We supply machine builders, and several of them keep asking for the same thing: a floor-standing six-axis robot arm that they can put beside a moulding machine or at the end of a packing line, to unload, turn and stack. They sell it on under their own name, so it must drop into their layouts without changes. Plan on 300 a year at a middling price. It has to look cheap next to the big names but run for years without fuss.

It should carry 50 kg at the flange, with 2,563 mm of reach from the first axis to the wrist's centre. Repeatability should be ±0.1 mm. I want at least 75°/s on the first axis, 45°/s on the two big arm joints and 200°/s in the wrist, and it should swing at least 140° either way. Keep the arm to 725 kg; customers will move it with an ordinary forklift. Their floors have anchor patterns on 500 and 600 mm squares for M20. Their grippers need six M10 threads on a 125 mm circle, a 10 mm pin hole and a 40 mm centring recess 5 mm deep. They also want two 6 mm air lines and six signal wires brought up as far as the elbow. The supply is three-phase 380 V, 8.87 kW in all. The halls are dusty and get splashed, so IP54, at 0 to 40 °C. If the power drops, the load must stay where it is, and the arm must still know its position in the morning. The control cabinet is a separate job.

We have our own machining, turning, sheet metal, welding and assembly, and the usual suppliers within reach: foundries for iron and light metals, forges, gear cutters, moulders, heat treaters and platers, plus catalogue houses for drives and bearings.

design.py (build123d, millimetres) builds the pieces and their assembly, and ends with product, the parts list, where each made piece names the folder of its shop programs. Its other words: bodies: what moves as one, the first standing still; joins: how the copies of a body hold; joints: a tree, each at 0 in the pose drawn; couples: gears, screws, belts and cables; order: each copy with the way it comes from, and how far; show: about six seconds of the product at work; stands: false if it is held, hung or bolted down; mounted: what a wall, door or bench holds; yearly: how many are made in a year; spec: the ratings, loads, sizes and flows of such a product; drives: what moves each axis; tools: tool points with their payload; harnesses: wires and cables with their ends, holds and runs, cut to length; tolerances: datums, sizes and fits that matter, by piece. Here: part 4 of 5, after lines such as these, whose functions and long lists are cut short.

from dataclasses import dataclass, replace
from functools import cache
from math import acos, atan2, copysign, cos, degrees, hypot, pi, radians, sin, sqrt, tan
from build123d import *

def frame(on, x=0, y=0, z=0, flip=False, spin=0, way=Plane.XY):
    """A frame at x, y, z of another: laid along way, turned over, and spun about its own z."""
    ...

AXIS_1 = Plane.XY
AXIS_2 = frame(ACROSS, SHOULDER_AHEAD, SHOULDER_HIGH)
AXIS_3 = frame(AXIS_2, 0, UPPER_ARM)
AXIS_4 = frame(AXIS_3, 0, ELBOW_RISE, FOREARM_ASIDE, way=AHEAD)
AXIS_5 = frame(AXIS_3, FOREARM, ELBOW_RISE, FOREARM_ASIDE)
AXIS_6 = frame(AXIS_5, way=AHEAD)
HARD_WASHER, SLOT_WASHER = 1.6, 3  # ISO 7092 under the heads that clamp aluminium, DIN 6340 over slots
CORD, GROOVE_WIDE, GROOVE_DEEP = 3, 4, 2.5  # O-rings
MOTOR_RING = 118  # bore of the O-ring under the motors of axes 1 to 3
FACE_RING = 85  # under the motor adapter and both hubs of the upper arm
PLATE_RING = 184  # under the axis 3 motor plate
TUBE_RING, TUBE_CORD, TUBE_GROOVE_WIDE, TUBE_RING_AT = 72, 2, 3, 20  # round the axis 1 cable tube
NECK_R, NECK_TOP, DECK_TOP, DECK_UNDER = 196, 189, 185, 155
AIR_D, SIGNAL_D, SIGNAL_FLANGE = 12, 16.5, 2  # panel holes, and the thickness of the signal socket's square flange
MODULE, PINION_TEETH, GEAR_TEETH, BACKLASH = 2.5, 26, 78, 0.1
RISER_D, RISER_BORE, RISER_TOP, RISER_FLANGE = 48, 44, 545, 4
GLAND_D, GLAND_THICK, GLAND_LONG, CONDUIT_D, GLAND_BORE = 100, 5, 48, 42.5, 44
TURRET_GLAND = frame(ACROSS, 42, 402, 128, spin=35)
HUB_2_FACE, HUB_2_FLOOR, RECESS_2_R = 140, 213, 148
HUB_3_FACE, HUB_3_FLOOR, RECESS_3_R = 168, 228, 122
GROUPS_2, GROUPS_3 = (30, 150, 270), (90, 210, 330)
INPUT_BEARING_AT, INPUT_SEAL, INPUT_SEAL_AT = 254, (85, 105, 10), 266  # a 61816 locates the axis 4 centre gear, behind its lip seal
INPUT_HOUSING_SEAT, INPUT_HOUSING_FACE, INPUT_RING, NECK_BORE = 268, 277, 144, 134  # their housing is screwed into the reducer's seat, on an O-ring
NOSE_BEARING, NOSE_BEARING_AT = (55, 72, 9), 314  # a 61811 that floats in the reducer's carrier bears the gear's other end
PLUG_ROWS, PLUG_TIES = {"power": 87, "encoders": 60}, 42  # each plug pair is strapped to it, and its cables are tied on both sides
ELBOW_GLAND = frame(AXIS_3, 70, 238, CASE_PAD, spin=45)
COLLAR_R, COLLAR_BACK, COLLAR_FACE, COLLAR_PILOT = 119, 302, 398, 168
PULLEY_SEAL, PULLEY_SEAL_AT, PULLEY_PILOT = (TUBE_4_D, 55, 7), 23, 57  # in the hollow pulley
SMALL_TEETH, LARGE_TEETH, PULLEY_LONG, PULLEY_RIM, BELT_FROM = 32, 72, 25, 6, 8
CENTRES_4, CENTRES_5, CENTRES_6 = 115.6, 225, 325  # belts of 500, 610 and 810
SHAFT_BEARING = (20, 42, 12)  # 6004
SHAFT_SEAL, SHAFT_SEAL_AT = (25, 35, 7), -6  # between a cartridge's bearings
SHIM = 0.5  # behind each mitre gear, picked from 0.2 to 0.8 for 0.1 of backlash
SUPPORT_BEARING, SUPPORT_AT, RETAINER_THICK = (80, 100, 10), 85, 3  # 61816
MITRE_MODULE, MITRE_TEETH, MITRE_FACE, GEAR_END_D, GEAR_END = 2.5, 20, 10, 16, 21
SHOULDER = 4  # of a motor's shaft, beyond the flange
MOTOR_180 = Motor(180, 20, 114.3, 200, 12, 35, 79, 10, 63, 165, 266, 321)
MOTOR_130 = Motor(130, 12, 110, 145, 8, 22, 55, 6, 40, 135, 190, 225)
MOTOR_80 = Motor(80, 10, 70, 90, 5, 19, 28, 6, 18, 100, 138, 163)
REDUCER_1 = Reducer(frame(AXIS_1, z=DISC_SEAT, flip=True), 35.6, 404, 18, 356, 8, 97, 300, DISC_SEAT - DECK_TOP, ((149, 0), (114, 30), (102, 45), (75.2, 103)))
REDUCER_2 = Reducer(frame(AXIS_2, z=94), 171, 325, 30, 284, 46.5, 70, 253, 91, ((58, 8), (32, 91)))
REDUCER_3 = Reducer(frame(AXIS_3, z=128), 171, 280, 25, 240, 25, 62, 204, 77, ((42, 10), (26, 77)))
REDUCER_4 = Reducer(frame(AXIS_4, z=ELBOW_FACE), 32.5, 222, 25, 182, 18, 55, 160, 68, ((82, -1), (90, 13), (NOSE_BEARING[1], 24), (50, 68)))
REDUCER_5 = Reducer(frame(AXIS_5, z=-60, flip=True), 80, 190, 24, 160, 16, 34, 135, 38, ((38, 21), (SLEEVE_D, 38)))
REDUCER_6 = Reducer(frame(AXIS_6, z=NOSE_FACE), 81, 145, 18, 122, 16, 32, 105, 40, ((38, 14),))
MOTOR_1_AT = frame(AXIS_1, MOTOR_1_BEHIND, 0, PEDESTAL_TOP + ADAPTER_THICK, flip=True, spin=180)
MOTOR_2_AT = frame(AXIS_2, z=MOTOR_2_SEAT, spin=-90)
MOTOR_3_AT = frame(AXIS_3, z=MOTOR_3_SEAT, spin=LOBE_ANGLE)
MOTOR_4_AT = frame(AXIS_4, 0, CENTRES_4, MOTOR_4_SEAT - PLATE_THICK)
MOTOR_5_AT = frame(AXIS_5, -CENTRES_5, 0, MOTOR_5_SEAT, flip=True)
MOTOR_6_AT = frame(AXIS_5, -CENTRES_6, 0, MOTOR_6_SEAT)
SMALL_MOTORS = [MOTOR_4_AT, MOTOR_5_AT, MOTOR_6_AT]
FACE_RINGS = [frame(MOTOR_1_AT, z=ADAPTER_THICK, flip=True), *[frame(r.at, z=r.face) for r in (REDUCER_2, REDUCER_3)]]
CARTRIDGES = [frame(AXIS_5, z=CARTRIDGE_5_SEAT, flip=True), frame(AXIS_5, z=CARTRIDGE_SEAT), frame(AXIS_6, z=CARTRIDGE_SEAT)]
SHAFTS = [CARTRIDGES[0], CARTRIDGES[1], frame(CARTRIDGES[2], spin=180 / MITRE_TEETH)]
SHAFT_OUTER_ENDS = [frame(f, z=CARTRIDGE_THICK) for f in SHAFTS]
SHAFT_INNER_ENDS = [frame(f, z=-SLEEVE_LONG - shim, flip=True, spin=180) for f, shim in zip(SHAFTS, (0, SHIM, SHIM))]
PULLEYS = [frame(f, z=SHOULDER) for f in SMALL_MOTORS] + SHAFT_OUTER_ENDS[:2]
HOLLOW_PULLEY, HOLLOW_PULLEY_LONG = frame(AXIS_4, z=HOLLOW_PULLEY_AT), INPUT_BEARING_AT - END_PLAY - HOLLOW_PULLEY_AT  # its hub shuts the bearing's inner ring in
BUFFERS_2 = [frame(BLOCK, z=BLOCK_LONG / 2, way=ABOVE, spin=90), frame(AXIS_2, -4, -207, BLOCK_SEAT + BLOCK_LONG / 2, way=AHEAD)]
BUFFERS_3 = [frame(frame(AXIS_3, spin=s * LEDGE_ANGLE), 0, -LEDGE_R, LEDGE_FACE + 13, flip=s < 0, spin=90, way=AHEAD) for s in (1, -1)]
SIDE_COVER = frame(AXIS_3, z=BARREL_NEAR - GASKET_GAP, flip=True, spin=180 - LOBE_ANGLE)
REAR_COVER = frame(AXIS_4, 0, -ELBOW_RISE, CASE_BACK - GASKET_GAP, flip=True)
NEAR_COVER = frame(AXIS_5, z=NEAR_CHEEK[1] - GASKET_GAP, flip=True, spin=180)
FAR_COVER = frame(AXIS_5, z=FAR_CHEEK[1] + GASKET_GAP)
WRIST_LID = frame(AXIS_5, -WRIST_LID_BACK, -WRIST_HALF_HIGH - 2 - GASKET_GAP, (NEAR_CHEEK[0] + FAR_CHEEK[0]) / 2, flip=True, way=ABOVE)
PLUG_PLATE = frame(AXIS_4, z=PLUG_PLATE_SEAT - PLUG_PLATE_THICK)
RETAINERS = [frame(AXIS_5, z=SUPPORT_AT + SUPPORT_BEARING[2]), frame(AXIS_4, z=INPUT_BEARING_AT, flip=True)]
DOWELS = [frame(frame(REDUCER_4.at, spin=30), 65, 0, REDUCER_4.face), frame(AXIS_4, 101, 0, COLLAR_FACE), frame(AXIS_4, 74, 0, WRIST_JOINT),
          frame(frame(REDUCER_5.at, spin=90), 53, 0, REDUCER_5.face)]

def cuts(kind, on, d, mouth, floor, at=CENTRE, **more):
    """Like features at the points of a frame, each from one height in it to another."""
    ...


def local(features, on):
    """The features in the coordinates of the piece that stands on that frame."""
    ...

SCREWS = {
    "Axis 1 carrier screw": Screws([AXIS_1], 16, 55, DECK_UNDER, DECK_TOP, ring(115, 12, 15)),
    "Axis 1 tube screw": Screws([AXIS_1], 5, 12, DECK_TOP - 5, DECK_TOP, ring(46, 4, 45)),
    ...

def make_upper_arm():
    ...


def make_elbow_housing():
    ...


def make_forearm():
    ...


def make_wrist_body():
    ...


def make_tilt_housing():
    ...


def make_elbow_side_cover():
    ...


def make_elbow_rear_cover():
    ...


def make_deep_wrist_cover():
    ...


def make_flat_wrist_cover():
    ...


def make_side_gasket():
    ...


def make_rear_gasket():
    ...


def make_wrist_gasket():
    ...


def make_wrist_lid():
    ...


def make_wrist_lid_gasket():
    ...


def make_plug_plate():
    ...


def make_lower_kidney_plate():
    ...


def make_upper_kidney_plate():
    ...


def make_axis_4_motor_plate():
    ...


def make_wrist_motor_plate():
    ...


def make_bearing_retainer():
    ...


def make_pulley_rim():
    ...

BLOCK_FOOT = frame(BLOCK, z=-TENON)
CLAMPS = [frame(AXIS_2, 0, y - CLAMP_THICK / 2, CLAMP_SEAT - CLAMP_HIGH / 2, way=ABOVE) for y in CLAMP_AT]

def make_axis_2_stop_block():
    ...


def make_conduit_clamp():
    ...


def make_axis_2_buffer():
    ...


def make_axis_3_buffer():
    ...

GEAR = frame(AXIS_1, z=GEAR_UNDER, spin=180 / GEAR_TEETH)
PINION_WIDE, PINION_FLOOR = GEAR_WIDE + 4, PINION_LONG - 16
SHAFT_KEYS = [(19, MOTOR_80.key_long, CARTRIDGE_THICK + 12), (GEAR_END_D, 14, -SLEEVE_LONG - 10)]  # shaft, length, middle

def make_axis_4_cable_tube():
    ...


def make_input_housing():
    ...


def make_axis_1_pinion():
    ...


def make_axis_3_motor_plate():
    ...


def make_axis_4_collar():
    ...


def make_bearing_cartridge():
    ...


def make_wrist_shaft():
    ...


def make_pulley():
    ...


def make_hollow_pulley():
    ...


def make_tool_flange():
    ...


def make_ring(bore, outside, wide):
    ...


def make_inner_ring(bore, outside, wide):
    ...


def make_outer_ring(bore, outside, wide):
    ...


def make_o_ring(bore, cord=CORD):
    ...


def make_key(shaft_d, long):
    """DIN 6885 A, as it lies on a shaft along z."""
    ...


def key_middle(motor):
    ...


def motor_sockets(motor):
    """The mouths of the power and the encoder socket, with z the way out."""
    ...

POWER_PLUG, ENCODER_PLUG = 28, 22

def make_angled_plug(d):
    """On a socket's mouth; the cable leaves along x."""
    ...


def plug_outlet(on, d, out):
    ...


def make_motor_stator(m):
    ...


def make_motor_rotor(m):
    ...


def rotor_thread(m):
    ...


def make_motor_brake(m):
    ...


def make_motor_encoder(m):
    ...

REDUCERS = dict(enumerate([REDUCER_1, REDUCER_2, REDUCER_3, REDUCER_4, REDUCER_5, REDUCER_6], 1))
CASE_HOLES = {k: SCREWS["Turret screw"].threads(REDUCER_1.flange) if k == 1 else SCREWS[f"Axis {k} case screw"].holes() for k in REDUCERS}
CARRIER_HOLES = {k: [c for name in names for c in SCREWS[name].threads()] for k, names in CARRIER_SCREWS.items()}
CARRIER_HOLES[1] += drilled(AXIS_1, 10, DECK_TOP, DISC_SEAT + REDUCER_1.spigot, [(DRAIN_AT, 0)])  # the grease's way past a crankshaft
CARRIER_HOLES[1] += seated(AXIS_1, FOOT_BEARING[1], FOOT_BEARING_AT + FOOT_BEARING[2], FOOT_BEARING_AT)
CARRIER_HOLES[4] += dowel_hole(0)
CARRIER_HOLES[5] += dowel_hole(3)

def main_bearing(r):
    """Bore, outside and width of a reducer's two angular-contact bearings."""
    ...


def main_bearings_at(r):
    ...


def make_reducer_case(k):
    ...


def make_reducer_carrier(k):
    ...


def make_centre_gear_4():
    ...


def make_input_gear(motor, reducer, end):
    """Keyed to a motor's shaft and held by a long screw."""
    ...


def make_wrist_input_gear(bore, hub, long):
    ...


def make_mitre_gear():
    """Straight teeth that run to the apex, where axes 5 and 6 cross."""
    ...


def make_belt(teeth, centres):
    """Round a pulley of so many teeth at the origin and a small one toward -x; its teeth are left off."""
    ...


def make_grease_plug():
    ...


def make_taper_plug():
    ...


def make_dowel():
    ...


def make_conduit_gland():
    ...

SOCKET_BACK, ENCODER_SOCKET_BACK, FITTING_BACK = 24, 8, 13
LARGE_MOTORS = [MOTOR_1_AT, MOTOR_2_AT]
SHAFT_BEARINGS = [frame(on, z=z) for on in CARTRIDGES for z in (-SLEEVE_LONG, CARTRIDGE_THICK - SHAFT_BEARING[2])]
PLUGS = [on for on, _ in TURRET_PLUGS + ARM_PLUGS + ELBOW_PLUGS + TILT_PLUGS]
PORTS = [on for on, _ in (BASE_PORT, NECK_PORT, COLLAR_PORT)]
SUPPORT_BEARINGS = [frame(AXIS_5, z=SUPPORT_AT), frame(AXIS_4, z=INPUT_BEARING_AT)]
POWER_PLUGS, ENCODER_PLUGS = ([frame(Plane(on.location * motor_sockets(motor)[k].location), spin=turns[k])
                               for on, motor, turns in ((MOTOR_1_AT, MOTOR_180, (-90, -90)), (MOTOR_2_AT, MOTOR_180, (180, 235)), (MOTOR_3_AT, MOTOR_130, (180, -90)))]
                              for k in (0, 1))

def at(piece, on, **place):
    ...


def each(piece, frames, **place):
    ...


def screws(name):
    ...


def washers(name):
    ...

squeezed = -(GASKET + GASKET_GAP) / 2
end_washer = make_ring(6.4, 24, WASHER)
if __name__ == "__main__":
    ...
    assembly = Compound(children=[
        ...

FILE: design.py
        *each(make_o_ring(MOTOR_RING), [*LARGE_MOTORS, MOTOR_3_AT], z=GROOVE_DEEP / 2),  # Motor O-ring
        *each(make_o_ring(FACE_RING), FACE_RINGS, z=GROOVE_DEEP / 2),  # Face O-ring
        at(make_o_ring(PLATE_RING), MOTOR_3_AT, z=GROOVE_DEEP / 2),  # Plate O-ring-1
        at(make_o_ring(TUBE_RING, TUBE_CORD), AXIS_1, z=DECK_TOP + TUBE_RING_AT),  # Tube O-ring-1
        *each(make_angled_plug(POWER_PLUG), POWER_PLUGS),  # Power plug
        *each(make_angled_plug(ENCODER_PLUG), ENCODER_PLUGS),  # Encoder plug
        at(make_axis_1_pinion(), MOTOR_1_AT),  # Axis 1 pinion-1
        at(make_ring(11, 44, 4), MOTOR_1_AT, z=PINION_FLOOR),  # Pinion washer-1
        at(make_input_gear(MOTOR_180, REDUCER_2, SCREWS["Axis 2 input screw"].head), MOTOR_2_AT),  # Axis 2 input gear-1
        at(make_axis_2_stop_block(), BLOCK_FOOT),  # Axis 2 stop block-1
        *each(make_axis_2_buffer(), BUFFERS_2),  # Axis 2 buffer
        *each(make_conduit_gland(), [TURRET_GLAND, ELBOW_GLAND]),  # Conduit gland
        *each(make_grease_plug(), PLUGS),  # Grease plug
        *each(make_taper_plug(), PORTS, z=-0.5),  # Taper plug
        *each(make_dowel(), DOWELS),  # Dowel pin
        at(make_upper_arm(), AXIS_2),  # Upper arm-1
        *each(make_lower_kidney_plate(), [frame(AXIS_2, z=HUB_2_FLOOR, spin=a) for a in GROUPS_2]),  # Lower kidney plate
        *each(make_upper_kidney_plate(), [frame(AXIS_3, z=HUB_3_FLOOR, spin=a) for a in GROUPS_3]),  # Upper kidney plate
        *each(make_conduit_clamp(), CLAMPS),  # Conduit clamp
        *each(make_axis_3_buffer(), BUFFERS_3),  # Axis 3 buffer
        at(make_elbow_housing(), AXIS_3),  # Elbow housing-1
        at(make_axis_3_motor_plate(), MOTOR_3_AT),  # Axis 3 motor plate-1
        at(make_motor_stator(MOTOR_130), MOTOR_3_AT),  # Elbow motor stator-1
        at(make_motor_rotor(MOTOR_130), MOTOR_3_AT),  # Elbow motor rotor-1
        at(make_motor_brake(MOTOR_130), MOTOR_3_AT),  # Elbow motor brake-1
        at(make_motor_encoder(MOTOR_130), MOTOR_3_AT),  # Elbow motor encoder-1
        at(make_key(MOTOR_130.shaft, MOTOR_130.key_long), MOTOR_3_AT, z=key_middle(MOTOR_130)),  # Elbow key-1
        at(make_input_gear(MOTOR_130, REDUCER_3, SCREWS["Axis 3 input screw"].head), MOTOR_3_AT),  # Axis 3 input gear-1
        at(make_elbow_side_cover(), SIDE_COVER),  # Elbow side cover-1
        at(make_side_gasket(), SIDE_COVER, z=squeezed),  # Side gasket-1
        at(make_elbow_rear_cover(), REAR_COVER),  # Elbow rear cover-1
        at(make_rear_gasket(), REAR_COVER, z=squeezed),  # Rear gasket-1
        at(make_axis_4_motor_plate(), MOTOR_4_AT),  # Axis 4 motor plate-1
        at(make_plug_plate(), PLUG_PLATE),  # Plug plate-1
        *each(make_wrist_motor_plate(), SMALL_MOTORS[1:]),  # Wrist motor plate
        *each(make_motor_stator(MOTOR_80), SMALL_MOTORS),  # Small motor stator
        *each(make_motor_rotor(MOTOR_80), SMALL_MOTORS),  # Small motor rotor
        *each(make_motor_brake(MOTOR_80), SMALL_MOTORS),  # Small motor brake
        *each(make_motor_encoder(MOTOR_80), SMALL_MOTORS),  # Small motor encoder
        *each(make_key(*SHAFT_KEYS[0][:2]), PULLEYS + SHAFT_OUTER_ENDS[2:], z=key_middle(MOTOR_80) - SHOULDER),  # Pulley key
        *each(make_pulley(), PULLEYS),  # Pulley
        *each(make_pulley_rim(), PULLEYS, z=PULLEY_LONG),  # Pulley rim
        at(make_hollow_pulley(), HOLLOW_PULLEY),  # Hollow pulley-1
        at(make_belt(LARGE_TEETH, CENTRES_4), HOLLOW_PULLEY, z=BELT_FROM, spin=-90),  # Axis 4 belt-1
        at(make_belt(SMALL_TEETH, CENTRES_5), PULLEYS[3], z=BELT_FROM, spin=180),  # Axis 5 belt-1
        at(make_belt(SMALL_TEETH, CENTRES_6), PULLEYS[4], z=BELT_FROM),  # Axis 6 belt-1
        at(make_centre_gear_4(), REDUCER_4.at),  # Axis 4 input gear-1
        at(make_inner_ring(*NOSE_BEARING), AXIS_4, z=NOSE_BEARING_AT),  # Nose bearing inner ring-1
        at(make_outer_ring(*NOSE_BEARING), AXIS_4, z=NOSE_BEARING_AT),  # Nose bearing outer ring-1
        at(make_input_housing(), AXIS_4),  # Input housing-1
        at(make_o_ring(INPUT_RING), AXIS_4, z=INPUT_HOUSING_SEAT + GROOVE_DEEP / 2),  # Housing O-ring-1
        at(make_ring(*INPUT_SEAL), AXIS_4, z=INPUT_SEAL_AT),  # Input lip seal-1
        at(make_ring(*PULLEY_SEAL), HOLLOW_PULLEY, z=PULLEY_SEAL_AT),  # Pulley lip seal-1
        at(make_axis_4_collar(), AXIS_4),  # Axis 4 collar-1
        at(make_axis_4_cable_tube(), AXIS_4, z=COLLAR_FACE + 5, flip=True),  # Axis 4 cable tube-1
        at(make_forearm(), AXIS_4),  # Forearm-1
        at(make_wrist_body(), AXIS_5),  # Wrist body-1
        at(make_deep_wrist_cover(), NEAR_COVER),  # Deep wrist cover-1
        at(make_flat_wrist_cover(), FAR_COVER),  # Flat wrist cover-1
        *each(make_wrist_gasket(), [NEAR_COVER, FAR_COVER], z=squeezed),  # Wrist gasket
        at(make_wrist_lid(), WRIST_LID),  # Wrist lid-1
        at(make_wrist_lid_gasket(), WRIST_LID, z=squeezed),  # Wrist lid gasket-1
        *each(make_bearing_cartridge(), CARTRIDGES),  # Bearing cartridge
        *each(make_inner_ring(*SHAFT_BEARING), SHAFT_BEARINGS),  # Shaft bearing inner ring
        *each(make_outer_ring(*SHAFT_BEARING), SHAFT_BEARINGS),  # Shaft bearing outer ring
        *each(make_wrist_shaft(), SHAFTS),  # Wrist shaft
        *each(make_ring(*SHAFT_SEAL), CARTRIDGES, z=SHAFT_SEAL_AT),  # Shaft lip seal
        *each(make_ring(GEAR_END_D, 26, SHIM), SHAFT_INNER_ENDS[1:], z=-SHIM),  # Gear shim
        *each(make_key(*SHAFT_KEYS[1][:2]), SHAFTS, z=SHAFT_KEYS[1][2]),  # Gear key
        at(make_wrist_input_gear(GEAR_END_D, GEAR_END, 37), SHAFT_INNER_ENDS[0]),  # Axis 5 input gear-1
        *each(make_mitre_gear(), SHAFT_INNER_ENDS[1:]),  # Mitre gear
        at(make_wrist_input_gear(MOTOR_80.shaft, PULLEY_LONG, 34), SHAFT_OUTER_ENDS[2]),  # Axis 6 input gear-1
        *each(end_washer, SHAFT_INNER_ENDS, z=GEAR_END),  # End washer
        *each(end_washer, SHAFT_OUTER_ENDS[2:], z=PULLEY_LONG),  # End washer
        *each(make_inner_ring(*SUPPORT_BEARING), SUPPORT_BEARINGS),  # Support bearing inner ring
        *each(make_outer_ring(*SUPPORT_BEARING), SUPPORT_BEARINGS),  # Support bearing outer ring
        *each(make_bearing_retainer(), RETAINERS),  # Bearing retainer
        at(make_tilt_housing(), AXIS_5),  # Tilt housing-1
        at(make_tool_flange(), AXIS_6),  # Tool flange-1
        at(make_reducer_case(1), REDUCER_1.at),  # Axis 1 reducer case-1
        at(make_reducer_carrier(1), REDUCER_1.at),  # Axis 1 reducer carrier-1
        *[at(make_ring(*main_bearing(REDUCER_1)), REDUCER_1.at, z=z) for z in main_bearings_at(REDUCER_1)],  # Axis 1 main bearing
        at(make_o_ring(REDUCER_1.spigot_d - 2 * GROOVE_DEEP), REDUCER_1.at, z=-GROOVE_WIDE),  # Axis 1 O-ring-1
        at(make_reducer_case(2), REDUCER_2.at),  # Axis 2 reducer case-1
        at(make_reducer_carrier(2), REDUCER_2.at),  # Axis 2 reducer carrier-1
        *[at(make_ring(*main_bearing(REDUCER_2)), REDUCER_2.at, z=z) for z in main_bearings_at(REDUCER_2)],  # Axis 2 main bearing
        at(make_o_ring(REDUCER_2.spigot_d - 2 * GROOVE_DEEP), REDUCER_2.at, z=-GROOVE_WIDE),  # Axis 2 O-ring-1
        at(make_reducer_case(3), REDUCER_3.at),  # Axis 3 reducer case-1
        at(make_reducer_carrier(3), REDUCER_3.at),  # Axis 3 reducer carrier-1
        *[at(make_ring(*main_bearing(REDUCER_3)), REDUCER_3.at, z=z) for z in main_bearings_at(REDUCER_3)],  # Axis 3 main bearing
        at(make_o_ring(REDUCER_3.spigot_d - 2 * GROOVE_DEEP), REDUCER_3.at, z=-GROOVE_WIDE),  # Axis 3 O-ring-1
        at(make_reducer_case(4), REDUCER_4.at),  # Axis 4 reducer case-1
        at(make_reducer_carrier(4), REDUCER_4.at),  # Axis 4 reducer carrier-1
        *[at(make_ring(*main_bearing(REDUCER_4)), REDUCER_4.at, z=z) for z in main_bearings_at(REDUCER_4)],  # Axis 4 main bearing
        at(make_o_ring(REDUCER_4.spigot_d - 2 * GROOVE_DEEP), REDUCER_4.at, z=-GROOVE_WIDE),  # Axis 4 O-ring-1
        at(make_reducer_case(5), REDUCER_5.at),  # Axis 5 reducer case-1
        at(make_reducer_carrier(5), REDUCER_5.at),  # Axis 5 reducer carrier-1
        *[at(make_ring(*main_bearing(REDUCER_5)), REDUCER_5.at, z=z) for z in main_bearings_at(REDUCER_5)],  # Axis 5 main bearing
        at(make_o_ring(REDUCER_5.spigot_d - 2 * GROOVE_DEEP), REDUCER_5.at, z=-GROOVE_WIDE),  # Axis 5 O-ring-1
        at(make_reducer_case(6), REDUCER_6.at),  # Axis 6 reducer case-1
        at(make_reducer_carrier(6), REDUCER_6.at),  # Axis 6 reducer carrier-1
        *[at(make_ring(*main_bearing(REDUCER_6)), REDUCER_6.at, z=z) for z in main_bearings_at(REDUCER_6)],  # Axis 6 main bearing
        at(make_o_ring(REDUCER_6.spigot_d - 2 * GROOVE_DEEP), REDUCER_6.at, z=-GROOVE_WIDE),  # Axis 6 O-ring-1
        *screws("Axis 1 carrier screw"),  # Axis 1 carrier screw
        *screws("Axis 1 tube screw"),  # Axis 1 tube screw
        *screws("Earth screw"),  # Earth screw
        *screws("Panel earth screw"),  # Panel earth screw
        *screws("Signal socket screw"),  # Signal socket screw
        *screws("Loop bracket screw"),  # Loop bracket screw
        *screws("Lid screw"),  # Lid screw
        *screws("Stop block screw"),  # Stop block screw
        *screws("Axis 1 buffer screw"),  # Axis 1 buffer screw
        *screws("Panel screw"),  # Panel screw
        *screws("Hood screw"),  # Hood screw
        *screws("Socket screw"),  # Socket screw
        *screws("Encoder socket screw"),  # Encoder socket screw
        *screws("Tray screw"),  # Tray screw
        *screws("Board screw"),  # Board screw
        *screws("Cell clamp screw"),  # Cell clamp screw
        *screws("Turret screw"),  # Turret screw
        *screws("Riser screw"),  # Riser screw
        *screws("Gear screw"),  # Gear screw
        *screws("Dog screw"),  # Dog screw
        *screws("Adapter screw"),  # Adapter screw
        *screws("Large motor screw"),  # Large motor screw
        *screws("Pinion screw"),  # Pinion screw
        *screws("Bracket screw"),  # Bracket screw
        *screws("Gland screw"),  # Gland screw
        *screws("Blanking screw"),  # Blanking screw
        *screws("Axis 2 block screw"),  # Axis 2 block screw
        *screws("Axis 2 buffer screw"),  # Axis 2 buffer screw
        *screws("Axis 2 case screw"),  # Axis 2 case screw
        *screws("Axis 2 input screw"),  # Axis 2 input screw
        *screws("Lower hub large screw"),  # Lower hub large screw
        *screws("Lower hub small screw"),  # Lower hub small screw
        *screws("Upper hub large screw"),  # Upper hub large screw
        *screws("Upper hub small screw"),  # Upper hub small screw
        *screws("Clamp screw"),  # Clamp screw
        *screws("Axis 3 buffer screw"),  # Axis 3 buffer screw
        *screws("Axis 3 case screw"),  # Axis 3 case screw
        *screws("Axis 3 plate screw"),  # Axis 3 plate screw
        *screws("Axis 3 motor screw"),  # Axis 3 motor screw
        *screws("Axis 3 input screw"),  # Axis 3 input screw
        *screws("Side cover screw"),  # Side cover screw
        *screws("Rear cover screw"),  # Rear cover screw
        *screws("Axis 4 plate screw"),  # Axis 4 plate screw
        *screws("Plug plate screw"),  # Plug plate screw
        *screws("Small motor screw"),  # Small motor screw
        *screws("Pulley screw"),  # Pulley screw
        *screws("Hollow pulley screw"),  # Hollow pulley screw
        *screws("Input housing screw"),  # Input housing screw
        *screws("Axis 4 case screw"),  # Axis 4 case screw
        *screws("Collar screw"),  # Collar screw
        *screws("Axis 4 tube screw"),  # Axis 4 tube screw
        *screws("Forearm screw"),  # Forearm screw
        *screws("Wrist screw"),  # Wrist screw
        *screws("Wrist plate screw"),  # Wrist plate screw
        *screws("Axis 5 carrier screw"),  # Axis 5 carrier screw
        *screws("Axis 5 case screw"),  # Axis 5 case screw
        *screws("Cartridge screw"),  # Cartridge screw
        *screws("Shaft end screw"),  # Shaft end screw
        *screws("Axis 6 input screw"),  # Axis 6 input screw
        *screws("Retainer screw"),  # Retainer screw
        *screws("Wrist cover screw"),  # Wrist cover screw
        *screws("Wrist lid screw"),  # Wrist lid screw
        *screws("Axis 6 case screw"),  # Axis 6 case screw
        *screws("Flange screw"),  # Flange screw
        *washers("Forearm screw"),  # Forearm washer
        *washers("Wrist screw"),  # Wrist washer
        *washers("Axis 5 carrier screw"),  # Axis 5 carrier washer
        *washers("Axis 3 plate screw"),  # Axis 3 plate washer
        *washers("Collar screw"),  # Collar washer
        *washers("Axis 4 plate screw"),  # Axis 4 plate washer
        *washers("Wrist plate screw"),  # Wrist plate washer
    ])


# ---------------------------------------------------------------- parts list
RED, BLACK, AMBER = "#f0202a paint", "#1d1d1f paint", "#b06a1c plastic"
IRON, CAST_ALUMINIUM, ALUMINIUM = "ductile iron", "aluminium A356", "aluminium 6061-T6"
SHEET, MILD, C45, GEAR_STEEL, NITRILE = "steel DC01", "mild steel S235", "steel C45", "case-hardening steel 16MnCr5", "rubber NBR"
MADE = {
    (IRON, BLACK): ["Base"],
    (IRON, RED): ["Turret", "Upper arm", "Elbow housing"],
    (CAST_ALUMINIUM, RED): ["Forearm", "Wrist body", "Tilt housing"],
    (CAST_ALUMINIUM, BLACK): ["Elbow side cover", "Elbow rear cover", "Deep wrist cover", "Flat wrist cover"],
    (SHEET, BLACK): ["Bottom lid", "Socket hood", "Battery tray", "Cell clamp", "Wrist lid"],
    (MILD, BLACK): ["Connector panel", "Cable bracket", "Loop bracket", "Riser flange", "Riser tube"],
    (SHEET, "zinc steel"): ["Bearing retainer", "Pulley rim", "Plug plate"],
    (MILD, "zinc steel"): ["Axis 4 motor plate", "Wrist motor plate"],
    (C45, "blackened steel"): ["Lower kidney plate", "Upper kidney plate", "Motor adapter", "Axis 1 stop block", "Axis 2 stop block", "Stop dog", "Tool flange",
                               "Axis 1 cable tube", "Axis 4 cable tube", "Input housing", "Bearing cartridge", "Wrist shaft"],
    (GEAR_STEEL, "steel"): ["Axis 1 gear", "Axis 1 pinion"],
    (ALUMINIUM, "aluminium"): ["Axis 3 motor plate", "Pulley", "Hollow pulley"],
    (ALUMINIUM, BLACK): ["Axis 4 collar"],
    (NITRILE, "black rubber"): ["Panel gasket", "Lid gasket", "Side gasket", "Rear gasket", "Wrist gasket", "Wrist lid gasket", "Riser gasket"],
    ("TPU", AMBER): ["Axis 1 buffer", "Axis 2 buffer", "Axis 3 buffer"],
    ("acetal (POM)", "black plastic"): ["Conduit clamp"],
    ("FR4", "green"): ["Battery board"],
}
# name, sizes, kg of stator, rotor, brake and encoder
MOTORS = {
    "Large": ("AC servo motor 180 frame, 400 V 4.4 kW, 28 N m rated, 84 N m peak, 1500 rpm, 24 V brake 44 N m, absolute encoder, shaft oil seal", MOTOR_180, (14, 6, 6, 0.6)),
    "Elbow": ("AC servo motor 130 frame, 400 V 2.3 kW, 15 N m rated, 45 N m peak, 1500 rpm, 24 V brake 20 N m, absolute encoder, shaft oil seal", MOTOR_130, (6.5, 2.8, 2.2, 0.3)),
    "Small": ("AC servo motor 80 frame, 400 V 1 kW, 3.2 N m rated, 9.6 N m peak, 3000 rpm, 24 V brake 4 N m, absolute encoder", MOTOR_80, (2.1, 0.8, 0.7, 0.1)),
}
# size, kg
REDUCER_SIZES = {1: ("hollow, size 320C", 72), 2: ("compact, size 500N", 57.2), 3: ("size 160E", 28), 4: ("hollow, size 50C", 14), 5: ("size 40", 8), 6: ("size 20", 4.7)}


def thread_list(features):
    return [{"male": False, "d": c.d, "pitch": c.pitch, "from": c.place.position, "to": (c.place * Pos(0, 0, -c.depth)).position} for c in features if c.kind == "tap"]


def bought(name, material, finish, kg, features=(), male=None):
    threads = [{"male": True, "d": male[0], "pitch": 1, "from": [0, 0, 0], "to": [0, 0, -male[1]]}] if male else thread_list(features)
    return {"bought": name, "material": material, "finish": finish, "grams": round(1000 * kg), **({"threads": threads} if threads else {})}


PIECES = {name: {"folder": name.lower().replace(" ", "_"), "material": material, "finish": finish} for (material, finish), names in MADE.items() for name in names}
PIECES |= {name: {"bought": f"ISO4762 M{s.d}x{s.long}", "finish": "zinc steel"} for name, s in SCREWS.items()}
for size, (name, motor, kgs) in MOTORS.items():
    sockets = [cuts("tap", on, d - 6, 0, -8.5, pitch=1) * (motor is not MOTOR_80) for on, d in zip(motor_sockets(motor), (POWER_PLUG, ENCODER_PLUG))]
    for part, kg, threads in zip(("stator", "rotor", "brake", "encoder"), kgs, ([], rotor_thread(motor), *sockets)):
        PIECES[f"{size} motor {part}"] = bought(name, "steel", "steel" if part == "rotor" else BLACK, kg, threads)
for k, (size, kg) in REDUCER_SIZES.items():
    reducer, input_screws = REDUCERS[k], {1: "Gear screw", 4: "Hollow pulley screw"}.get(k)
    name = f"RV cycloidal reducer, {size}, ratio {reducer.ratio}, with main bearings and output seal"
    PIECES |= {
        f"Axis {k} reducer case": bought(name, "steel", "steel" if k in (1, 5) else "blackened steel", 0.23 * kg, local(CASE_HOLES[k], reducer.at)),
        f"Axis {k} reducer carrier": bought(name, "steel", "steel", 0.7 * kg, local(CARRIER_HOLES[k], reducer.at)),
        f"Axis {k} main bearing": bought(name, "steel", "steel", 0.025 * kg),
        f"Axis {k} input gear": bought(name, "steel", "steel", 0.02 * kg, local(SCREWS[input_screws].threads(), reducer.at) if input_screws else ()),
        f"Axis {k} O-ring": {"bought": f"ORING {reducer.spigot_d - 2 * GROOVE_DEEP:g}x{CORD}"},
    }
for part, share in (("inner", 0.4), ("outer", 0.6)):
    PIECES |= {
        f"Shaft bearing {part} ring": bought("ball bearing 6004-2RS, 20 x 42 x 12", "steel", "steel", 0.069 * share),
        f"Nose bearing {part} ring": bought("ball bearing 61811, 55 x 72 x 9", "steel", "steel", 0.083 * share),
        f"Gear bearing {part} ring": bought("ball bearing 61818, 90 x 115 x 13", "steel", "steel", 0.28 * share),
        f"Foot bearing {part} ring": bought("ball bearing 61817, 85 x 110 x 13", "steel", "steel", 0.27 * share),
        f"Support bearing {part} ring": bought("ball bearing 61816-2RS, 80 x 100 x 10", "steel", "steel", 0.15 * share),
    }
PIECES |= {
    "Main socket": bought("heavy-duty panel socket 16 B, 40 crimp contacts, a screen clamp and a leading PE contact on its housing, 500 V 16 A", "aluminium", "grey plastic", 0.28),
    "Encoder socket": bought("screened D-sub panel socket in a sealing frame, IP67, 37 crimp contacts, 60 V 3 A", "zinc", "zinc steel", 0.06),
    "Hose elbow": bought("push-in stem elbow for 6 mm hose", "PA6", "black plastic", 0.004),
    "Riser seal": bought(f"multi-hole cable seal with collar, for a {RISER_BORE} mm bore", NITRILE, "black rubber", 0.04),
    "Gland seal": bought(f"multi-hole cable seal with collar, for a {GLAND_BORE} mm bore", NITRILE, "black rubber", 0.025),
    "Air fitting": bought("push-in bulkhead fitting M12 x 1 for 6 mm hose", "brass", "chrome", 0.02, male=(AIR_D, FITTING_BACK)),
    "Signal socket": bought("round panel socket with a sealed square flange, 7 pins, 60 V 3 A", "PA6", "#2c7a50 plastic", 0.02),
    "Power plug": bought("angled motor plug M23, 6 pins, 630 V 28 A", "zinc", BLACK, 0.09, male=(POWER_PLUG - 6, 8)),
    "Encoder plug": bought("angled encoder plug M17, 8 pins, screened, 60 V 3 A", "zinc", BLACK, 0.045, male=(ENCODER_PLUG - 6, 8)),
    "Standoff": {"bought": "STANDOFF M3x10"},
    "Long standoff": {"bought": "STANDOFF M3x18"},
    "Cell pad": bought("self-adhesive EPDM foam pad 32 x 16 x 4", "foam", "black rubber", 0.001),
    "Encoder cell": bought("lithium cell ER14505 3.6 V, shrink-wrapped, with leads and plug", "steel", "#1f6fc0 plastic", 0.019),
    "Tube lip seal": bought("lip seal DIN 3760 AS 75 x 95 x 10, with dust lip", NITRILE, "black rubber", 0.04),
    "Input lip seal": bought("lip seal DIN 3760 A 85 x 105 x 10", NITRILE, "black rubber", 0.045),
    "Pulley lip seal": bought("lip seal DIN 3760 A 45 x 55 x 7", NITRILE, "black rubber", 0.01),
    "Shaft lip seal": bought("lip seal DIN 3760 A 25 x 35 x 7", NITRILE, "black rubber", 0.006),
    "Housing O-ring": {"bought": f"ORING {INPUT_RING}x{CORD}"},
    "Dowel pin": bought("dowel pin ISO 8735 10 m6 x 24, with a thread to draw it", "steel", "steel", 0.012),
    "Gear shim": bought("shim ring 16 x 26 x 0.5", "steel", "steel", 0.001),
    "Taper plug": bought("taper screw plug DIN 906 M10 x 1", "steel", "zinc steel", 0.004, male=(10, 8)),
    **{name.replace("screw", "washer"): bought(f"hardened washer ISO 7092 M{s.d}, 300 HV", "steel", "zinc steel", 0.002) for name, s in SCREWS.items() if s.washer == HARD_WASHER},
    **{name.replace("screw", "washer"): bought(f"hardened washer DIN 6340 M{s.d}, 350 HV", "steel", "zinc steel", 0.005) for name, s in SCREWS.items() if s.washer == SLOT_WASHER},
    "Motor O-ring": {"bought": f"ORING {MOTOR_RING}x{CORD}"},
    "Face O-ring": {"bought": f"ORING {FACE_RING}x{CORD}"},
    "Plate O-ring": {"bought": f"ORING {PLATE_RING}x{CORD}"},
    "Tube O-ring": {"bought": f"ORING {TUBE_RING}x{TUBE_CORD}"},
    "Large key": bought("parallel key DIN 6885 A 10 x 8 x 63", "steel", "steel", 0.038),
    "Elbow key": bought("parallel key DIN 6885 A 6 x 6 x 40", "steel", "steel", 0.011),
    "Pulley key": bought("parallel key DIN 6885 A 6 x 6 x 18", "steel", "steel", 0.005),
    "Gear key": bought("parallel key DIN 6885 A 5 x 5 x 14", "steel", "steel", 0.003),
    "Pinion washer": bought("shaft end washer 11 x 44 x 4", "steel", "steel", 0.045),
    "End washer": bought("shaft end washer 6.4 x 24 x 3", "steel", "steel", 0.01),
    "Conduit gland": bought("flanged gland for corrugated conduit AD 42.5", "PA6", "black plastic", 0.12),
    "Grease plug": bought("screw plug DIN 908 M10 x 1 with seal", "steel", "zinc steel", 0.007, male=(10, 8)),
    "Mitre gear": bought("hardened mitre bevel gear, module 2.5, 20 teeth, bore 16 with keyway", "steel", "steel", 0.17),
    **{f"Axis {k} belt": bought(f"toothed belt HTD {long}-5M-15, 5 mm pitch", "rubber", "black rubber", long * 6e-5) for k, long in ((4, 500), (5, 610), (6, 810))},
}


# ---------------------------------------------------------------- bodies
def one(*names):
    return [f"{name}-1" for name in names]


def copies(name, *numbers):
    return [f"{name}-{k}" for k in numbers]

def bolts(name, *frames):
    """The copies of a screw, or those on some of its frames."""
    count = len(SCREWS[name].at)
    return [f"{name}-{k * count + n + 1}" for k in frames or range(len(SCREWS[name].frames)) for n in range(count)]


def all_bolts(*names):
    return [copy for name in names for copy in bolts(f"{name} screw")]


def washers_of(*names):
    return [copy.replace("screw", "washer") for copy in all_bolts(*names)]


def motor_case(size, k):
    return [f"{size} motor {part}-{k}" for part in ("stator", "brake", "encoder")]


def reducer_case(k):
    return one(f"Axis {k} reducer case", f"Axis {k} O-ring") + copies(f"Axis {k} main bearing", 1, 2)


def pulley_set(k):
    return [f"{name}-{k}" for name in ("Pulley", "Pulley key", "Pulley rim", "Pulley screw")]


def shaft_set(k):
    return [f"{name}-{k}" for name in ("Wrist shaft", "Gear key", "End washer", "Shaft end screw")] + copies("Shaft bearing inner ring", 2 * k - 1, 2 * k)


def cartridge_set(k):
    return [f"Bearing cartridge-{k}", f"Shaft lip seal-{k}", *copies("Shaft bearing outer ring", 2 * k - 1, 2 * k), *bolts("Cartridge screw", k - 1)]


# The belts run and the main bearings roll; each is listed with the link or case that holds it
BODIES = {
    "base": one("Base"),
    "turret": [*one("Turret", "Gear bearing outer ring", "Tube lip seal", "Stop dog", "Motor adapter", "Cable bracket", "Axis 2 stop block", "Conduit gland"),
               *one("Riser gasket", "Riser flange", "Riser tube", "Riser seal", "Gland seal"),
               *reducer_case(1), *reducer_case(2), *motor_case("Large", 1), *motor_case("Large", 2), *copies("Motor O-ring", 1, 2), *copies("Axis 2 buffer", 1, 2),
               *copies("Power plug", 1, 2), *copies("Encoder plug", 1, 2), *copies("Grease plug", 1, 2, 3), "Face O-ring-1", *bolts("Gland screw", 0),
               *all_bolts("Turret", "Riser", "Dog", "Adapter", "Large motor", "Bracket", "Axis 2 block", "Axis 2 buffer", "Axis 2 case")],
    "upper arm": [*one("Upper arm", "Axis 2 reducer carrier", "Axis 3 reducer carrier"), *copies("Lower kidney plate", 1, 2, 3), *copies("Upper kidney plate", 1, 2, 3),
                  *copies("Conduit clamp", 1, 2), *copies("Axis 3 buffer", 1, 2), *copies("Grease plug", 4, 5), *copies("Face O-ring", 2, 3),
                  *all_bolts("Lower hub large", "Lower hub small", "Upper hub large", "Upper hub small", "Clamp", "Axis 3 buffer")],
    "elbow": [*one("Elbow housing", "Axis 3 motor plate", "Elbow side cover", "Side gasket", "Elbow rear cover", "Rear gasket", "Axis 4 motor plate", "Axis 4 belt"),
              *reducer_case(3), *reducer_case(4), *motor_case("Elbow", 1), *motor_case("Small", 1), "Motor O-ring-3", "Plate O-ring-1", "Conduit gland-2", "Grease plug-6",
              "Power plug-3", "Encoder plug-3", *copies("Air fitting", 3, 4), "Signal socket-2", *bolts("Gland screw", 1), *bolts("Small motor screw", 0),
              *one("Input housing", "Housing O-ring", "Input lip seal"), "Support bearing outer ring-2", "Taper plug-2", *bolts("Signal socket screw", 1),
              "Bearing retainer-2", *bolts("Retainer screw", 1), "Gland seal-2", "Plug plate-1", *copies("Hose elbow", 1, 2), *washers_of("Axis 3 plate", "Axis 4 plate"),
              *all_bolts("Blanking", "Axis 3 case", "Axis 3 plate", "Axis 3 motor", "Side cover", "Rear cover", "Axis 4 plate", "Axis 4 case", "Input housing", "Plug plate")],
    "forearm": [*one("Forearm", "Axis 4 reducer carrier", "Axis 4 collar", "Axis 4 cable tube", "Wrist body", "Deep wrist cover", "Flat wrist cover", "Axis 5 belt",
                     "Axis 6 belt", "Axis 5 reducer carrier", "Support bearing outer ring", "Bearing retainer"),
                *copies("Wrist gasket", 1, 2), *copies("Wrist motor plate", 1, 2), *motor_case("Small", 2), *motor_case("Small", 3), *cartridge_set(1),
                *copies("Dowel pin", 1, 2, 3, 4), "Taper plug-3", *washers_of("Collar", "Forearm", "Wrist", "Wrist plate", "Axis 5 carrier"),
                *one("Nose bearing outer ring", "Wrist lid", "Wrist lid gasket"), *bolts("Retainer screw", 0),
                *bolts("Small motor screw", 1, 2), *all_bolts("Collar", "Axis 4 tube", "Forearm", "Wrist", "Wrist plate", "Axis 5 carrier", "Wrist cover", "Wrist lid")],
    "hand": [*one("Tilt housing", "Support bearing inner ring"), *reducer_case(5), *reducer_case(6), *cartridge_set(2), *cartridge_set(3),
             *copies("Grease plug", 7, 8, 9, 10), *all_bolts("Axis 5 case", "Axis 6 case")],
    "flange": [*one("Tool flange", "Axis 6 reducer carrier"), *all_bolts("Flange")],
    "rotor 1": one("Large motor rotor", "Large key", "Axis 1 pinion", "Pinion washer", "Pinion screw"),
    "input 1": [*one("Axis 1 gear", "Axis 1 input gear", "Gear bearing inner ring", "Foot bearing inner ring"), *all_bolts("Gear")],
    "rotor 2": ["Large motor rotor-2", "Large key-2", *one("Axis 2 input gear", "Axis 2 input screw")],
    "rotor 3": one("Elbow motor rotor", "Elbow key", "Axis 3 input gear", "Axis 3 input screw"),
    "rotor 4": ["Small motor rotor-1", *pulley_set(1)],
    "input 4": [*one("Axis 4 input gear", "Hollow pulley", "Pulley lip seal", "Nose bearing inner ring"), "Support bearing inner ring-2", *all_bolts("Hollow pulley")],
    "rotor 5": ["Small motor rotor-2", *pulley_set(2)],
    "input 5": [*shaft_set(1), *pulley_set(4), "Axis 5 input gear-1"],
    "rotor 6": ["Small motor rotor-3", *pulley_set(3)],
    "cross shaft": [*shaft_set(2), *pulley_set(5), "Mitre gear-1", "Gear shim-1"],
    "input 6": [*shaft_set(3), "Mitre gear-2", "Gear shim-2", "Pulley key-6", "End washer-4", *one("Axis 6 input gear", "Axis 6 input screw")],
}


def hinge(name, on, moves, axis, *limits):
    return {"name": name, "type": "hinge", "on": on, "moves": moves, "at": axis.origin, "axis": axis.z_dir, **({"range": limits} if limits else {})}


JOINTS = [
    hinge("axis 1", "base", "turret", frame(AXIS_1, z=DECK_TOP + 50), -160, 160),
    hinge("axis 2", "turret", "upper arm", REDUCER_2.at, -90, 70),
    hinge("axis 3", "upper arm", "elbow", REDUCER_3.at, -75, 115),
    hinge("axis 4", "elbow", "forearm", REDUCER_4.at, -180, 180),
    hinge("axis 5", "forearm", "hand", AXIS_5, -125, 125),
    hinge("axis 6", "hand", "flange", REDUCER_6.at, -360, 360),
    *[hinge(body, on, body, axis) for body, on, axis in [
        ("input 1", "turret", GEAR), ("rotor 1", "turret", frame(MOTOR_1_AT, flip=True)), ("rotor 2", "turret", MOTOR_2_AT), ("rotor 3", "elbow", MOTOR_3_AT),
        ("input 4", "elbow", REDUCER_4.at), ("rotor 4", "elbow", MOTOR_4_AT), ("input 5", "forearm", SHAFTS[0]), ("rotor 5", "forearm", MOTOR_5_AT),
        ("input 6", "hand", SHAFTS[2]), ("cross shaft", "hand", SHAFTS[1]), ("rotor 6", "forearm", MOTOR_6_AT)]],
]


def reduced(k, follows, sign, output="carrier"):
    return {"follows": follows, "drive": f"axis {k}", "ratio": sign * REDUCERS[k].ratio, "between": one(f"Axis {k} input gear", f"Axis {k} reducer {output}"), "unit": True}


COUPLES = [
    reduced(1, "input 1", 1), reduced(2, "rotor 2", 1), reduced(3, "rotor 3", -1), reduced(4, "input 4", -1), reduced(5, "input 5", -1, "case"), reduced(6, "input 6", 1),
    {"follows": "rotor 1", "drive": "input 1", "ratio": -GEAR_TEETH / PINION_TEETH, "between": one("Axis 1 pinion", "Axis 1 gear")},
    {"follows": "rotor 4", "drive": "input 4", "between": one("Pulley", "Hollow pulley"), "belt": "Axis 4 belt-1"},
    {"follows": "rotor 5", "drive": "input 5", "between": copies("Pulley", 2, 4), "belt": "Axis 5 belt-1"},
    {"follows": "cross shaft", "drive": "input 6", "ratio": -1, "between": copies("Mitre gear", 1, 2)},
    {"follows": "rotor 6", "drive": "cross shaft", "between": copies("Pulley", 3, 5), "belt": "Axis 6 belt-1"},  # it also turns once with each turn of axis 5
]
# Rated: the motor's torque times the ratio, less 15% lost in the gearing; axes 3 and 6 are held to their reducers' ratings, and axis 6 runs its motor at 3,010 rpm.
# Peak: three times the rated torque, or the reducer's limit if that is less; axis 2 is held to 11,000 N m.
# The 500N of axis 2 bears 4,900 N m and 12,250 at peak. The 160E of axis 3, which turns at 8.7 rpm at most, bears 1,770 N m at 10 rpm and 3,920 at peak.
MOTOR_OF = {1: ("Large", 1), 2: ("Large", 2), 3: ("Elbow", 1), 4: ("Small", 1), 5: ("Small", 2), 6: ("Small", 3)}
RATINGS = {1: (2540, 7600, 84), 2: (4070, 11000, 52), 3: (1770, 3920, 52), 4: (199, 595, 245), 5: (217, 650, 223), 6: (167, 412, 223)}
DRIVES = [{"joint": f"axis {k}", "by": [f"{size} motor stator-{n}", f"{size} motor rotor-{n}"], **dict(zip(("rated", "peak", "speed"), RATINGS[k])), "brake": True,
           **({"with": "axis 5"} if k == 6 else {})} for k, (size, n) in MOTOR_OF.items()]

# ---------------------------------------------------------------- order of assembly
UP, DOWN, BACK, FRONT, FAR, NEAR = (Vector(v) for v in ((0, 0, 1), (0, 0, -1), (1, 0, 0), (-1, 0, 0), (0, 1, 0), (0, -1, 0)))


def put(names, way=None, travel=60):
    names = [names] if isinstance(names, str) else names
    return {"put": names, **({} if way is None else {"from": way, "travel": travel})}


def drive_in(name, k=0, clear=5):
    name += " screw"
    return put(bolts(name, k), Plane(SCREWS[name].only(k).places()[0]).z_dir, SCREWS[name].long + clear)


def drive_on_washers(name, k=0):
    step = drive_in(name, k)
    return [{**step, "put": [copy.replace("screw", "washer") for copy in step["put"]]}, step]


def built(name, steps, way, travel):
    return [{"group": name, "steps": steps}, put(f"@{name}", way, travel)]


def plug_in(*numbers):
    return [put(f"Grease plug-{k}", PLUGS[k - 1].z_dir, 20) for k in numbers]


def port_shut(k):
    return put(f"Taper plug-{k}", PORTS[k - 1].z_dir, 20)


def support_bearing_in(k, way):
    return put([f"Support bearing {part} ring-{k}" for part in ("inner", "outer")], way)


def reducer_in(k, way):
    """A reducer with its O-ring; that of axis 4 takes its dowel while its carrier stands on the anvil."""
    unit = [*one(f"Axis {k} reducer case", f"Axis {k} reducer carrier"), *copies(f"Axis {k} main bearing", 1, 2)]
    return built(f"reducer {k}", [put(unit), *[put("Dowel pin-1", FRONT)] * (k == 4), put(f"Axis {k} O-ring-1", -REDUCERS[k].at.z_dir)], way, 150)


def dowelled(name, k, travel):
    """A link whose dowel is pressed in on the bench, so that no bearing takes the force."""
    return built(f"dowelled {name.lower()}", [put(f"{name}-1"), put(f"Dowel pin-{k}", FRONT)], FRONT, travel)


def motor_unit(k):
    size, n = MOTOR_OF[k]
    return put([*motor_case(size, n), f"{size} motor rotor-{n}"])


def pulley_on(k):
    on = PULLEYS[k - 1]
    return [put(f"Pulley key-{k}", on.x_dir, 8), put(f"Pulley-{k}", on.z_dir)]


def rims_on(*numbers):
    return [step for k in numbers for step in (put(f"Pulley rim-{k}", PULLEYS[k - 1].z_dir), drive_in("Pulley", k - 1))]


def small_motor_in(k, plate, way, travel):
    on = SMALL_MOTORS[k - 4]
    return built(f"motor {k}", [motor_unit(k), *pulley_on(k - 3), *rims_on(1) * (k == 4), put(plate, on.z_dir), drive_in("Small motor", k - 4, MOTOR_80.encoder)], way, travel)


def cartridge_in(k, gear, *outer_end):
    on = SHAFTS[k - 1]
    bearings = [put([f"Shaft bearing {part} ring-{n}" for part in ("inner", "outer")], way) for n, way in ((2 * k - 1, -on.z_dir), (2 * k, on.z_dir))]
    steps = [put(f"Bearing cartridge-{k}"), put(f"Shaft lip seal-{k}", on.z_dir), bearings[0], put(f"Wrist shaft-{k}", on.z_dir, 110), bearings[1],
             *[put(f"Gear shim-{k - 1}", -on.z_dir)] * (k > 1), put(f"Gear key-{k}", on.x_dir, 8), put(gear, -on.z_dir),
             put(f"End washer-{k}", -on.z_dir), drive_in("Shaft end", k - 1), *outer_end]
    return [*built(f"cartridge {k}", steps, on.z_dir, 140), drive_in("Cartridge", k - 1)]


def hub_bolted(hub):
    return [put(copies(f"{hub} kidney plate", 1, 2, 3), FAR, 130), drive_in(f"{hub} hub large"), drive_in(f"{hub} hub small")]


STANDOFFS = copies("Standoff", 1, 2, 3, 4) + copies("Long standoff", 1, 2)
ORDER = [
    put("Base-1"), port_shut(1), *reducer_in(1, UP), drive_in("Axis 1 carrier"),
    put("Axis 1 stop block-1", BACK, 100), drive_in("Stop block"),
    put("Axis 1 buffer-1", FAR), drive_in("Axis 1 buffer"), put("Axis 1 buffer-2", NEAR), drive_in("Axis 1 buffer", 1),
    *built("input 1", [put("Axis 1 input gear-1"), put("Axis 1 gear-1", UP), drive_in("Gear"), put(one("Gear bearing inner ring", "Gear bearing outer ring"), UP),
                       put(one("Foot bearing inner ring", "Foot bearing outer ring"), DOWN)], UP, 100),
    *built("turret", [put("Turret-1"), put("Tube lip seal-1", DOWN, 100), put("Stop dog-1", DOWN), drive_in("Dog"), *plug_in(1, 2, 3)], UP, 150), drive_in("Turret"),
    *built("cable tube", [put("Axis 1 cable tube-1"), put("Tube O-ring-1", UP, 170)], DOWN, 400), drive_in("Axis 1 tube"),
    put("Riser gasket-1", UP), *built("riser", [put("Riser flange-1"), put("Riser tube-1", UP)], UP, 100), drive_in("Riser"), put("Riser seal-1", UP),
    put("Loop bracket-1", DOWN, 160), drive_in("Loop bracket"),
    put("Face O-ring-1", UP), put("Motor adapter-1", UP), drive_in("Adapter"), put("Motor O-ring-1", UP),
    *built("motor 1", [motor_unit(1), put("Large key-1", MOTOR_1_AT.x_dir, 12), put("Axis 1 pinion-1", DOWN, 100), put("Pinion washer-1", DOWN), drive_in("Pinion")], UP, 160),
    drive_in("Large motor"), put("Cable bracket-1", NEAR, 160), drive_in("Bracket"),
    *reducer_in(2, FAR), drive_in("Axis 2 case"), put("Motor O-ring-2", NEAR),
    *built("motor 2", [motor_unit(2), put("Large key-2", MOTOR_2_AT.x_dir, 12), put("Axis 2 input gear-1", FAR, 100), drive_in("Axis 2 input")], NEAR, 200),
    drive_in("Large motor", 1), put("Axis 2 stop block-1", FAR), drive_in("Axis 2 block"),
    put("Axis 2 buffer-1", UP), drive_in("Axis 2 buffer"), put("Axis 2 buffer-2", FRONT), drive_in("Axis 2 buffer", 1),
    put("Gland seal-1", FAR), put("Conduit gland-1", FAR), drive_in("Gland"),
    *built("upper arm", [
        put("Upper arm-1"), {"put": ["Conduit clamp-1"], "path": [DOWN * 70, FAR * 120]}, put("Clamp screw-1", FAR, 65),
        {"put": ["Conduit clamp-2"], "path": [UP * 70, FAR * 120]}, put("Clamp screw-3", FAR, 65), *plug_in(4, 5), put(copies("Face O-ring", 2, 3), NEAR),
        *[step for k in (0, 1) for step in (put(f"Axis 3 buffer-{k + 1}", NEAR), drive_in("Axis 3 buffer", k))]], FAR, 120),
    *hub_bolted("Lower"),
    *built("elbow", [
        put("Elbow housing-1"), put("Plate O-ring-1", FAR, 120), put("Axis 3 motor plate-1", FAR, 120), *drive_on_washers("Axis 3 plate"),
        *reducer_in(3, FAR), drive_in("Axis 3 case"), put("Motor O-ring-3", NEAR, 240),
        *built("motor 3", [motor_unit(3), put("Elbow key-1", MOTOR_3_AT.x_dir, 10), put("Axis 3 input gear-1", FAR, 80), drive_in("Axis 3 input")], NEAR, 360),
        drive_in("Axis 3 motor"), port_shut(2),
        put([*copies("Air fitting", 3, 4), "Signal socket-2"], FAR), drive_in("Signal socket", 1),
        {"put": copies("Hose elbow", 1, 2), "path": [NEAR * 100, FRONT * 120]},
        *built("input 4", [
            put("Input housing-1"), put("Input lip seal-1", FRONT), support_bearing_in(2, BACK), put("Bearing retainer-2", BACK), drive_in("Retainer", 1),
            put("Axis 4 input gear-1", FRONT), put(one("Nose bearing inner ring", "Nose bearing outer ring"), FRONT),
            *built("hollow pulley", [put("Hollow pulley-1"), put("Pulley lip seal-1", FRONT)], BACK, 60), drive_in("Hollow pulley"), put("Housing O-ring-1", BACK)], FRONT, 120),
        drive_in("Input housing"), *reducer_in(4, FRONT), drive_in("Axis 4 case"),
        *small_motor_in(4, "Axis 4 motor plate-1", BACK, 300),
        {"put": ["Axis 4 belt-1"], "in_place": "wound"},  # endless: it is looped over both pulleys while the motor hangs low
        *drive_on_washers("Axis 4 plate"), put("Plug plate-1", BACK, 100), drive_in("Plug plate"),
        put("Gland seal-2", FAR), put("Conduit gland-2", FAR), drive_in("Gland", 1), drive_in("Blanking"), *plug_in(6)], NEAR, 120),
    *hub_bolted("Upper"), drive_in("Earth"),
    *[{"put": [f"{name} plug-{k}"], "path": [on.z_dir * 14, NEAR * 140]} for name, plugs in (("Power", POWER_PLUGS), ("Encoder", ENCODER_PLUGS)) for k, on in enumerate(plugs, 1)],
    *dowelled("Axis 4 collar", 2, 100), *drive_on_washers("Collar"), port_shut(3), put("Axis 4 cable tube-1", FRONT, 220), drive_in("Axis 4 tube"),
    *dowelled("Forearm", 3, 60), *drive_on_washers("Forearm"),
    put(copies("Clamp screw", 2, 4), FAR, 65),  # with the harness laid, the clamps' slits are drawn shut
    *built("wrist", [
        put("Wrist body-1"),
        *built("hand", [
            put("Tilt housing-1"), *plug_in(7, 8, 9, 10),
            *cartridge_in(3, "Mitre gear-2", put("Pulley key-6", SHAFTS[2].x_dir, 8), put("Axis 6 input gear-1", FRONT), put("End washer-4", FRONT), drive_in("Axis 6 input")),
            *reducer_in(6, FRONT), drive_in("Axis 6 case"), put("Tool flange-1", FRONT), drive_in("Flange"), *reducer_in(5, NEAR), drive_in("Axis 5 case")], FRONT, 220),
        *cartridge_in(1, "Axis 5 input gear-1"), *cartridge_in(2, "Mitre gear-1"), support_bearing_in(1, FAR),  # these centre the hand before it is bolted
        put("Dowel pin-4", NEAR), *drive_on_washers("Axis 5 carrier"),
        put("Bearing retainer-1", FAR), drive_in("Retainer"), *pulley_on(4), *pulley_on(5)], FRONT, 60),
    *[{"put": copies(name, 2 * k + 1, 2 * k + 2), "path": [BACK * 90, frame(AXIS_4, spin=45 + 90 * k).x_dir * 120]} for name in ("Wrist washer", "Wrist screw") for k in range(4)],
    # The wrist's leads are tied to their posts before its motors fill the room.
    *small_motor_in(5, "Wrist motor plate-1", NEAR, 220), put("Axis 5 belt-1", NEAR), *rims_on(2, 4), *drive_on_washers("Wrist plate"),
    *small_motor_in(6, "Wrist motor plate-2", FAR, 220), put("Axis 6 belt-1", FAR), *rims_on(3, 5), *drive_on_washers("Wrist plate", 1),
    put("Panel gasket-1", BACK),
    *built("panel", [
        put("Connector panel-1"), put("Main socket-1", BACK), drive_in("Socket"), put([*copies("Air fitting", 1, 2), "Signal socket-1"], BACK),
        drive_in("Signal socket"), put("Encoder socket-1", BACK), drive_in("Encoder socket"), drive_in("Panel earth"),
        *built("tray", [put("Battery tray-1"), put(STANDOFFS, NEAR), put("Battery board-1", FAR), drive_in("Board"), put(copies("Encoder cell", 1, 2), FAR),
                        *built("padded clamp", [put("Cell clamp-1"), put("Cell pad-1", NEAR)], FAR, 60), drive_in("Cell clamp")], FRONT, 60),
        drive_in("Tray")], BACK, 180),
    drive_in("Panel"), put("Socket hood-1", BACK), drive_in("Hood"), put("Lid gasket-1", DOWN), put("Bottom lid-1", DOWN), drive_in("Lid"),
    put("Side gasket-1", NEAR), put("Elbow side cover-1", NEAR), drive_in("Side cover"), put("Rear gasket-1", BACK), put("Elbow rear cover-1", BACK), drive_in("Rear cover"),
    put("Wrist gasket-1", NEAR), put("Deep wrist cover-1", NEAR), drive_in("Wrist cover"), put("Wrist gasket-2", FAR), put("Flat wrist cover-1", FAR), drive_in("Wrist cover", 1),
    put("Wrist lid gasket-1", DOWN), put("Wrist lid-1", DOWN), drive_in("Wrist lid"),
]

# ---------------------------------------------------------------- wiring
# The cabinet is left out; all that follows comes from it, fused there: motors and brakes through the main socket, the encoders through a screened socket of their own.
# 400 V 3~ from six servo drives: U, V and W run screened from the socket to each motor; 2.5 mm2 on axes 1 and 2 (9 A), 0.75 mm2 on axis 3 (5 A), 0.5 mm2 on axes 4 to 6 (2.5 A).
#   The screens lie in the socket's screen clamp, and are bonded to the PE core in each plug. With ETFE on its cores no cable is over 5 thick, and each bears a twist of 360 degrees a metre.
# 24 V from six brake relays: a pair to each motor (1.2, 0.9 and 0.4 A). The stop buttons cut drives and relays, and the brakes close by their springs.
# 5 V from each drive (0.15 A, on 0.25 mm2) and its serial data: two twisted pairs of a screened cable to each encoder. Each drain wire runs from pin 7 of its encoder
#   to a pin of its own in the encoder socket, and is earthed at the drive.
# 3.6 V from two cells in the base, through the battery board: the third pair of each encoder's cable (30 microamperes).
# Protective earth from the two screws of the main socket's leading PE contact, which is part of its housing: one wire to the base, one to the panel.
# For the tool: six signal cores (24 V, 0.5 A) and two air hoses from the base's panel to the elbow.
def end(copy, by, on, **more):
    return {"on": copy, "by": by, "at": on.origin, "out": on.z_dir, "row": on.x_dir, **more}


def motor_ends(k):
    size, n = MOTOR_OF[k]
    parts = {f"m{k}": f"{size} motor brake-{n}", f"e{k}": f"{size} motor {'encoder' if k < 4 else 'brake'}-{n}"}
    if k < 4:
        plugs = [("M23 6", plug_outlet(POWER_PLUGS[k - 1], POWER_PLUG, POWER_PLUG - 4), {"drawn": f"Power plug-{k}"}),
                 ("M17 8", plug_outlet(ENCODER_PLUGS[k - 1], ENCODER_PLUG, ENCODER_PLUG - 4), {"drawn": f"Encoder plug-{k}"})]
    else:
        plugs = [(by, Plane(SMALL_MOTORS[k - 4].location * on.location), {"after": "Wrist plate screw-8"}) for by, on in zip(("Mini-Fit 2x3", "Micro-Fit 2x4"), motor_sockets(MOTOR_80))]
    return {name: end(copy, by, on, fitted_in_place=True, keyed=f"coded for axis {k}", **more) for (name, copy), (by, on, more) in zip(parts.items(), plugs)}


def cable(kind, d, start, finish, cores, pins=None):
    """A jacketed cable with all of the cores, or those of some pins; start and finish are (end, pins before its first)."""
    return {"kind": kind, "d": d, "from": start[0], "to": finish[0],
            "cores": [[net, str(start[1] + pin), str(finish[1] + pin), colour, amps] for pin, (net, colour, amps) in enumerate(cores, 1) if not pins or pin in pins]}


def stretch(k, harness, source, plug, pair_name, count):
    """Where an axis's cable starts and ends in a harness; those of the wrist part at a plug pair in the elbow."""
    if harness == "Wrist":
        return (f"{pair_name} in", count * (k - 5)), (plug, 0)
    return source, (plug, 0) if k < 5 else (f"{pair_name} out", count * (k - 5))


# mm2 and amps of a phase, and the same of the brake's pair
MOTOR_CORES = {"Large": (2.5, 9, 0.5, 1.2), "Elbow": (0.75, 5, 0.34, 0.9), "Small": (0.5, 2.5, 0.25, 0.4)}
# A motor's cables: their cores, diameter and pins
MOTOR_CABLES = {"Large": [*[("1x2.5 screened", 4.8, [pin]) for pin in (1, 2, 3)], ("1x2.5", 3.7, [4]), ("2x0.5", 4.2, [5, 6])],
                "Elbow": [("3x0.75 screened", 5, [1, 2, 3]), ("1x0.75+2x0.34", 4.4, [4, 5, 6])],
                "Small": [("4x0.5 screened", 5, [1, 2, 3, 4]), ("2x0.25", 3.3, [5, 6])]}


def motor_cores(k):
    mm2, amps, brake_mm2, brake = MOTOR_CORES[MOTOR_OF[k][0]]
    return [*[(f"{net}{k}", f"{colour} {mm2} mm2", amps) for net, colour in (("U", "brown"), ("V", "black"), ("W", "grey"))], ("PE", f"green-yellow {mm2} mm2", 0),
            (f"BRAKE+{k}", f"red {brake_mm2} mm2", brake), (f"BRAKE-{k}", f"blue {brake_mm2} mm2", brake)]


def axis_cables(k, harness):
    ends = stretch(k, harness, ("main", 6 * k - 6), f"m{k}", "power", 6)
    return [*[cable(f"{kind} robot cable 600 V", d, *ends, motor_cores(k), pins) for kind, d, pins in MOTOR_CABLES[MOTOR_OF[k][0]]], encoder_cable(k, harness)]


def encoder_cores(k):
    supply = [(f"ENC{k}_5V", "brown", 0.15), (f"ENC{k}_0V", "white", 0.15)]
    others = [(f"ENC{k}_DATA+", "green", 0.02), (f"ENC{k}_DATA-", "yellow", 0.02), ("VBAT", "red", 0.001), ("GND", "black", 0.001), ("SCREEN", "grey", 0)]
    return [(net, f"{colour} {mm2} mm2", amps) for mm2, cores in ((0.25, supply), (0.14, others)) for net, colour, amps in cores]


def encoder_cable(k, harness):
    return cable("5x0.14+2x0.25 screened robot cable, three twisted pairs and a drain wire", 5,
                 *stretch(k, harness, ("jackets", 7 * k - 7), f"e{k}", "encoders", 7), encoder_cores(k))


def encoder_tails(k):
    """At the mouth of the encoder socket's metal shell the jacket ends: supply, data and drain wire go on to its pins, the battery's pair to its board."""
    pins = [*[f"encoders.{5 * k - 4 + n}" for n in range(4)], f"board.{2 * k - 1}", f"board.{2 * k}", f"encoders.{5 * k}"]
    return [[net, pin, f"jackets.{7 * k - 6 + n}", f"{core} flex", amps] for n, (pin, (net, core, amps)) in enumerate(zip(pins, encoder_cores(k)))]


def plug_pair(side, way, mate):
    """One side of the two plug pairs behind the elbow's rear cover: with them parted, the axis 4 belt comes off over the wrist's harness."""
    return {f"{name} {side}": {"on": "Plug plate-1", "by": by, "at": frame(PLUG_PLATE, 0, PLUG_ROWS[name], -6).origin, "out": way, "row": UP,
                               "mates": mate.format(name), "fitted_in_place": True}
            for name, by in (("power", "Mini-Fit 2x6"), ("encoders", "Micro-Fit 2x7"))}


def plug_ties(way):
    return {f"{name} tie": {"tie": "Plug plate-1", "at": frame(PLUG_PLATE, 0, y, -6.5).origin + way * PLUG_TIES, "along": way} for name, y in PLUG_ROWS.items()}


def post_tie(copy, post, from_tip, aside, along):
    on, long = post
    return {"tie": copy, "at": frame(on, z=long - from_tip).origin + aside, "along": along}
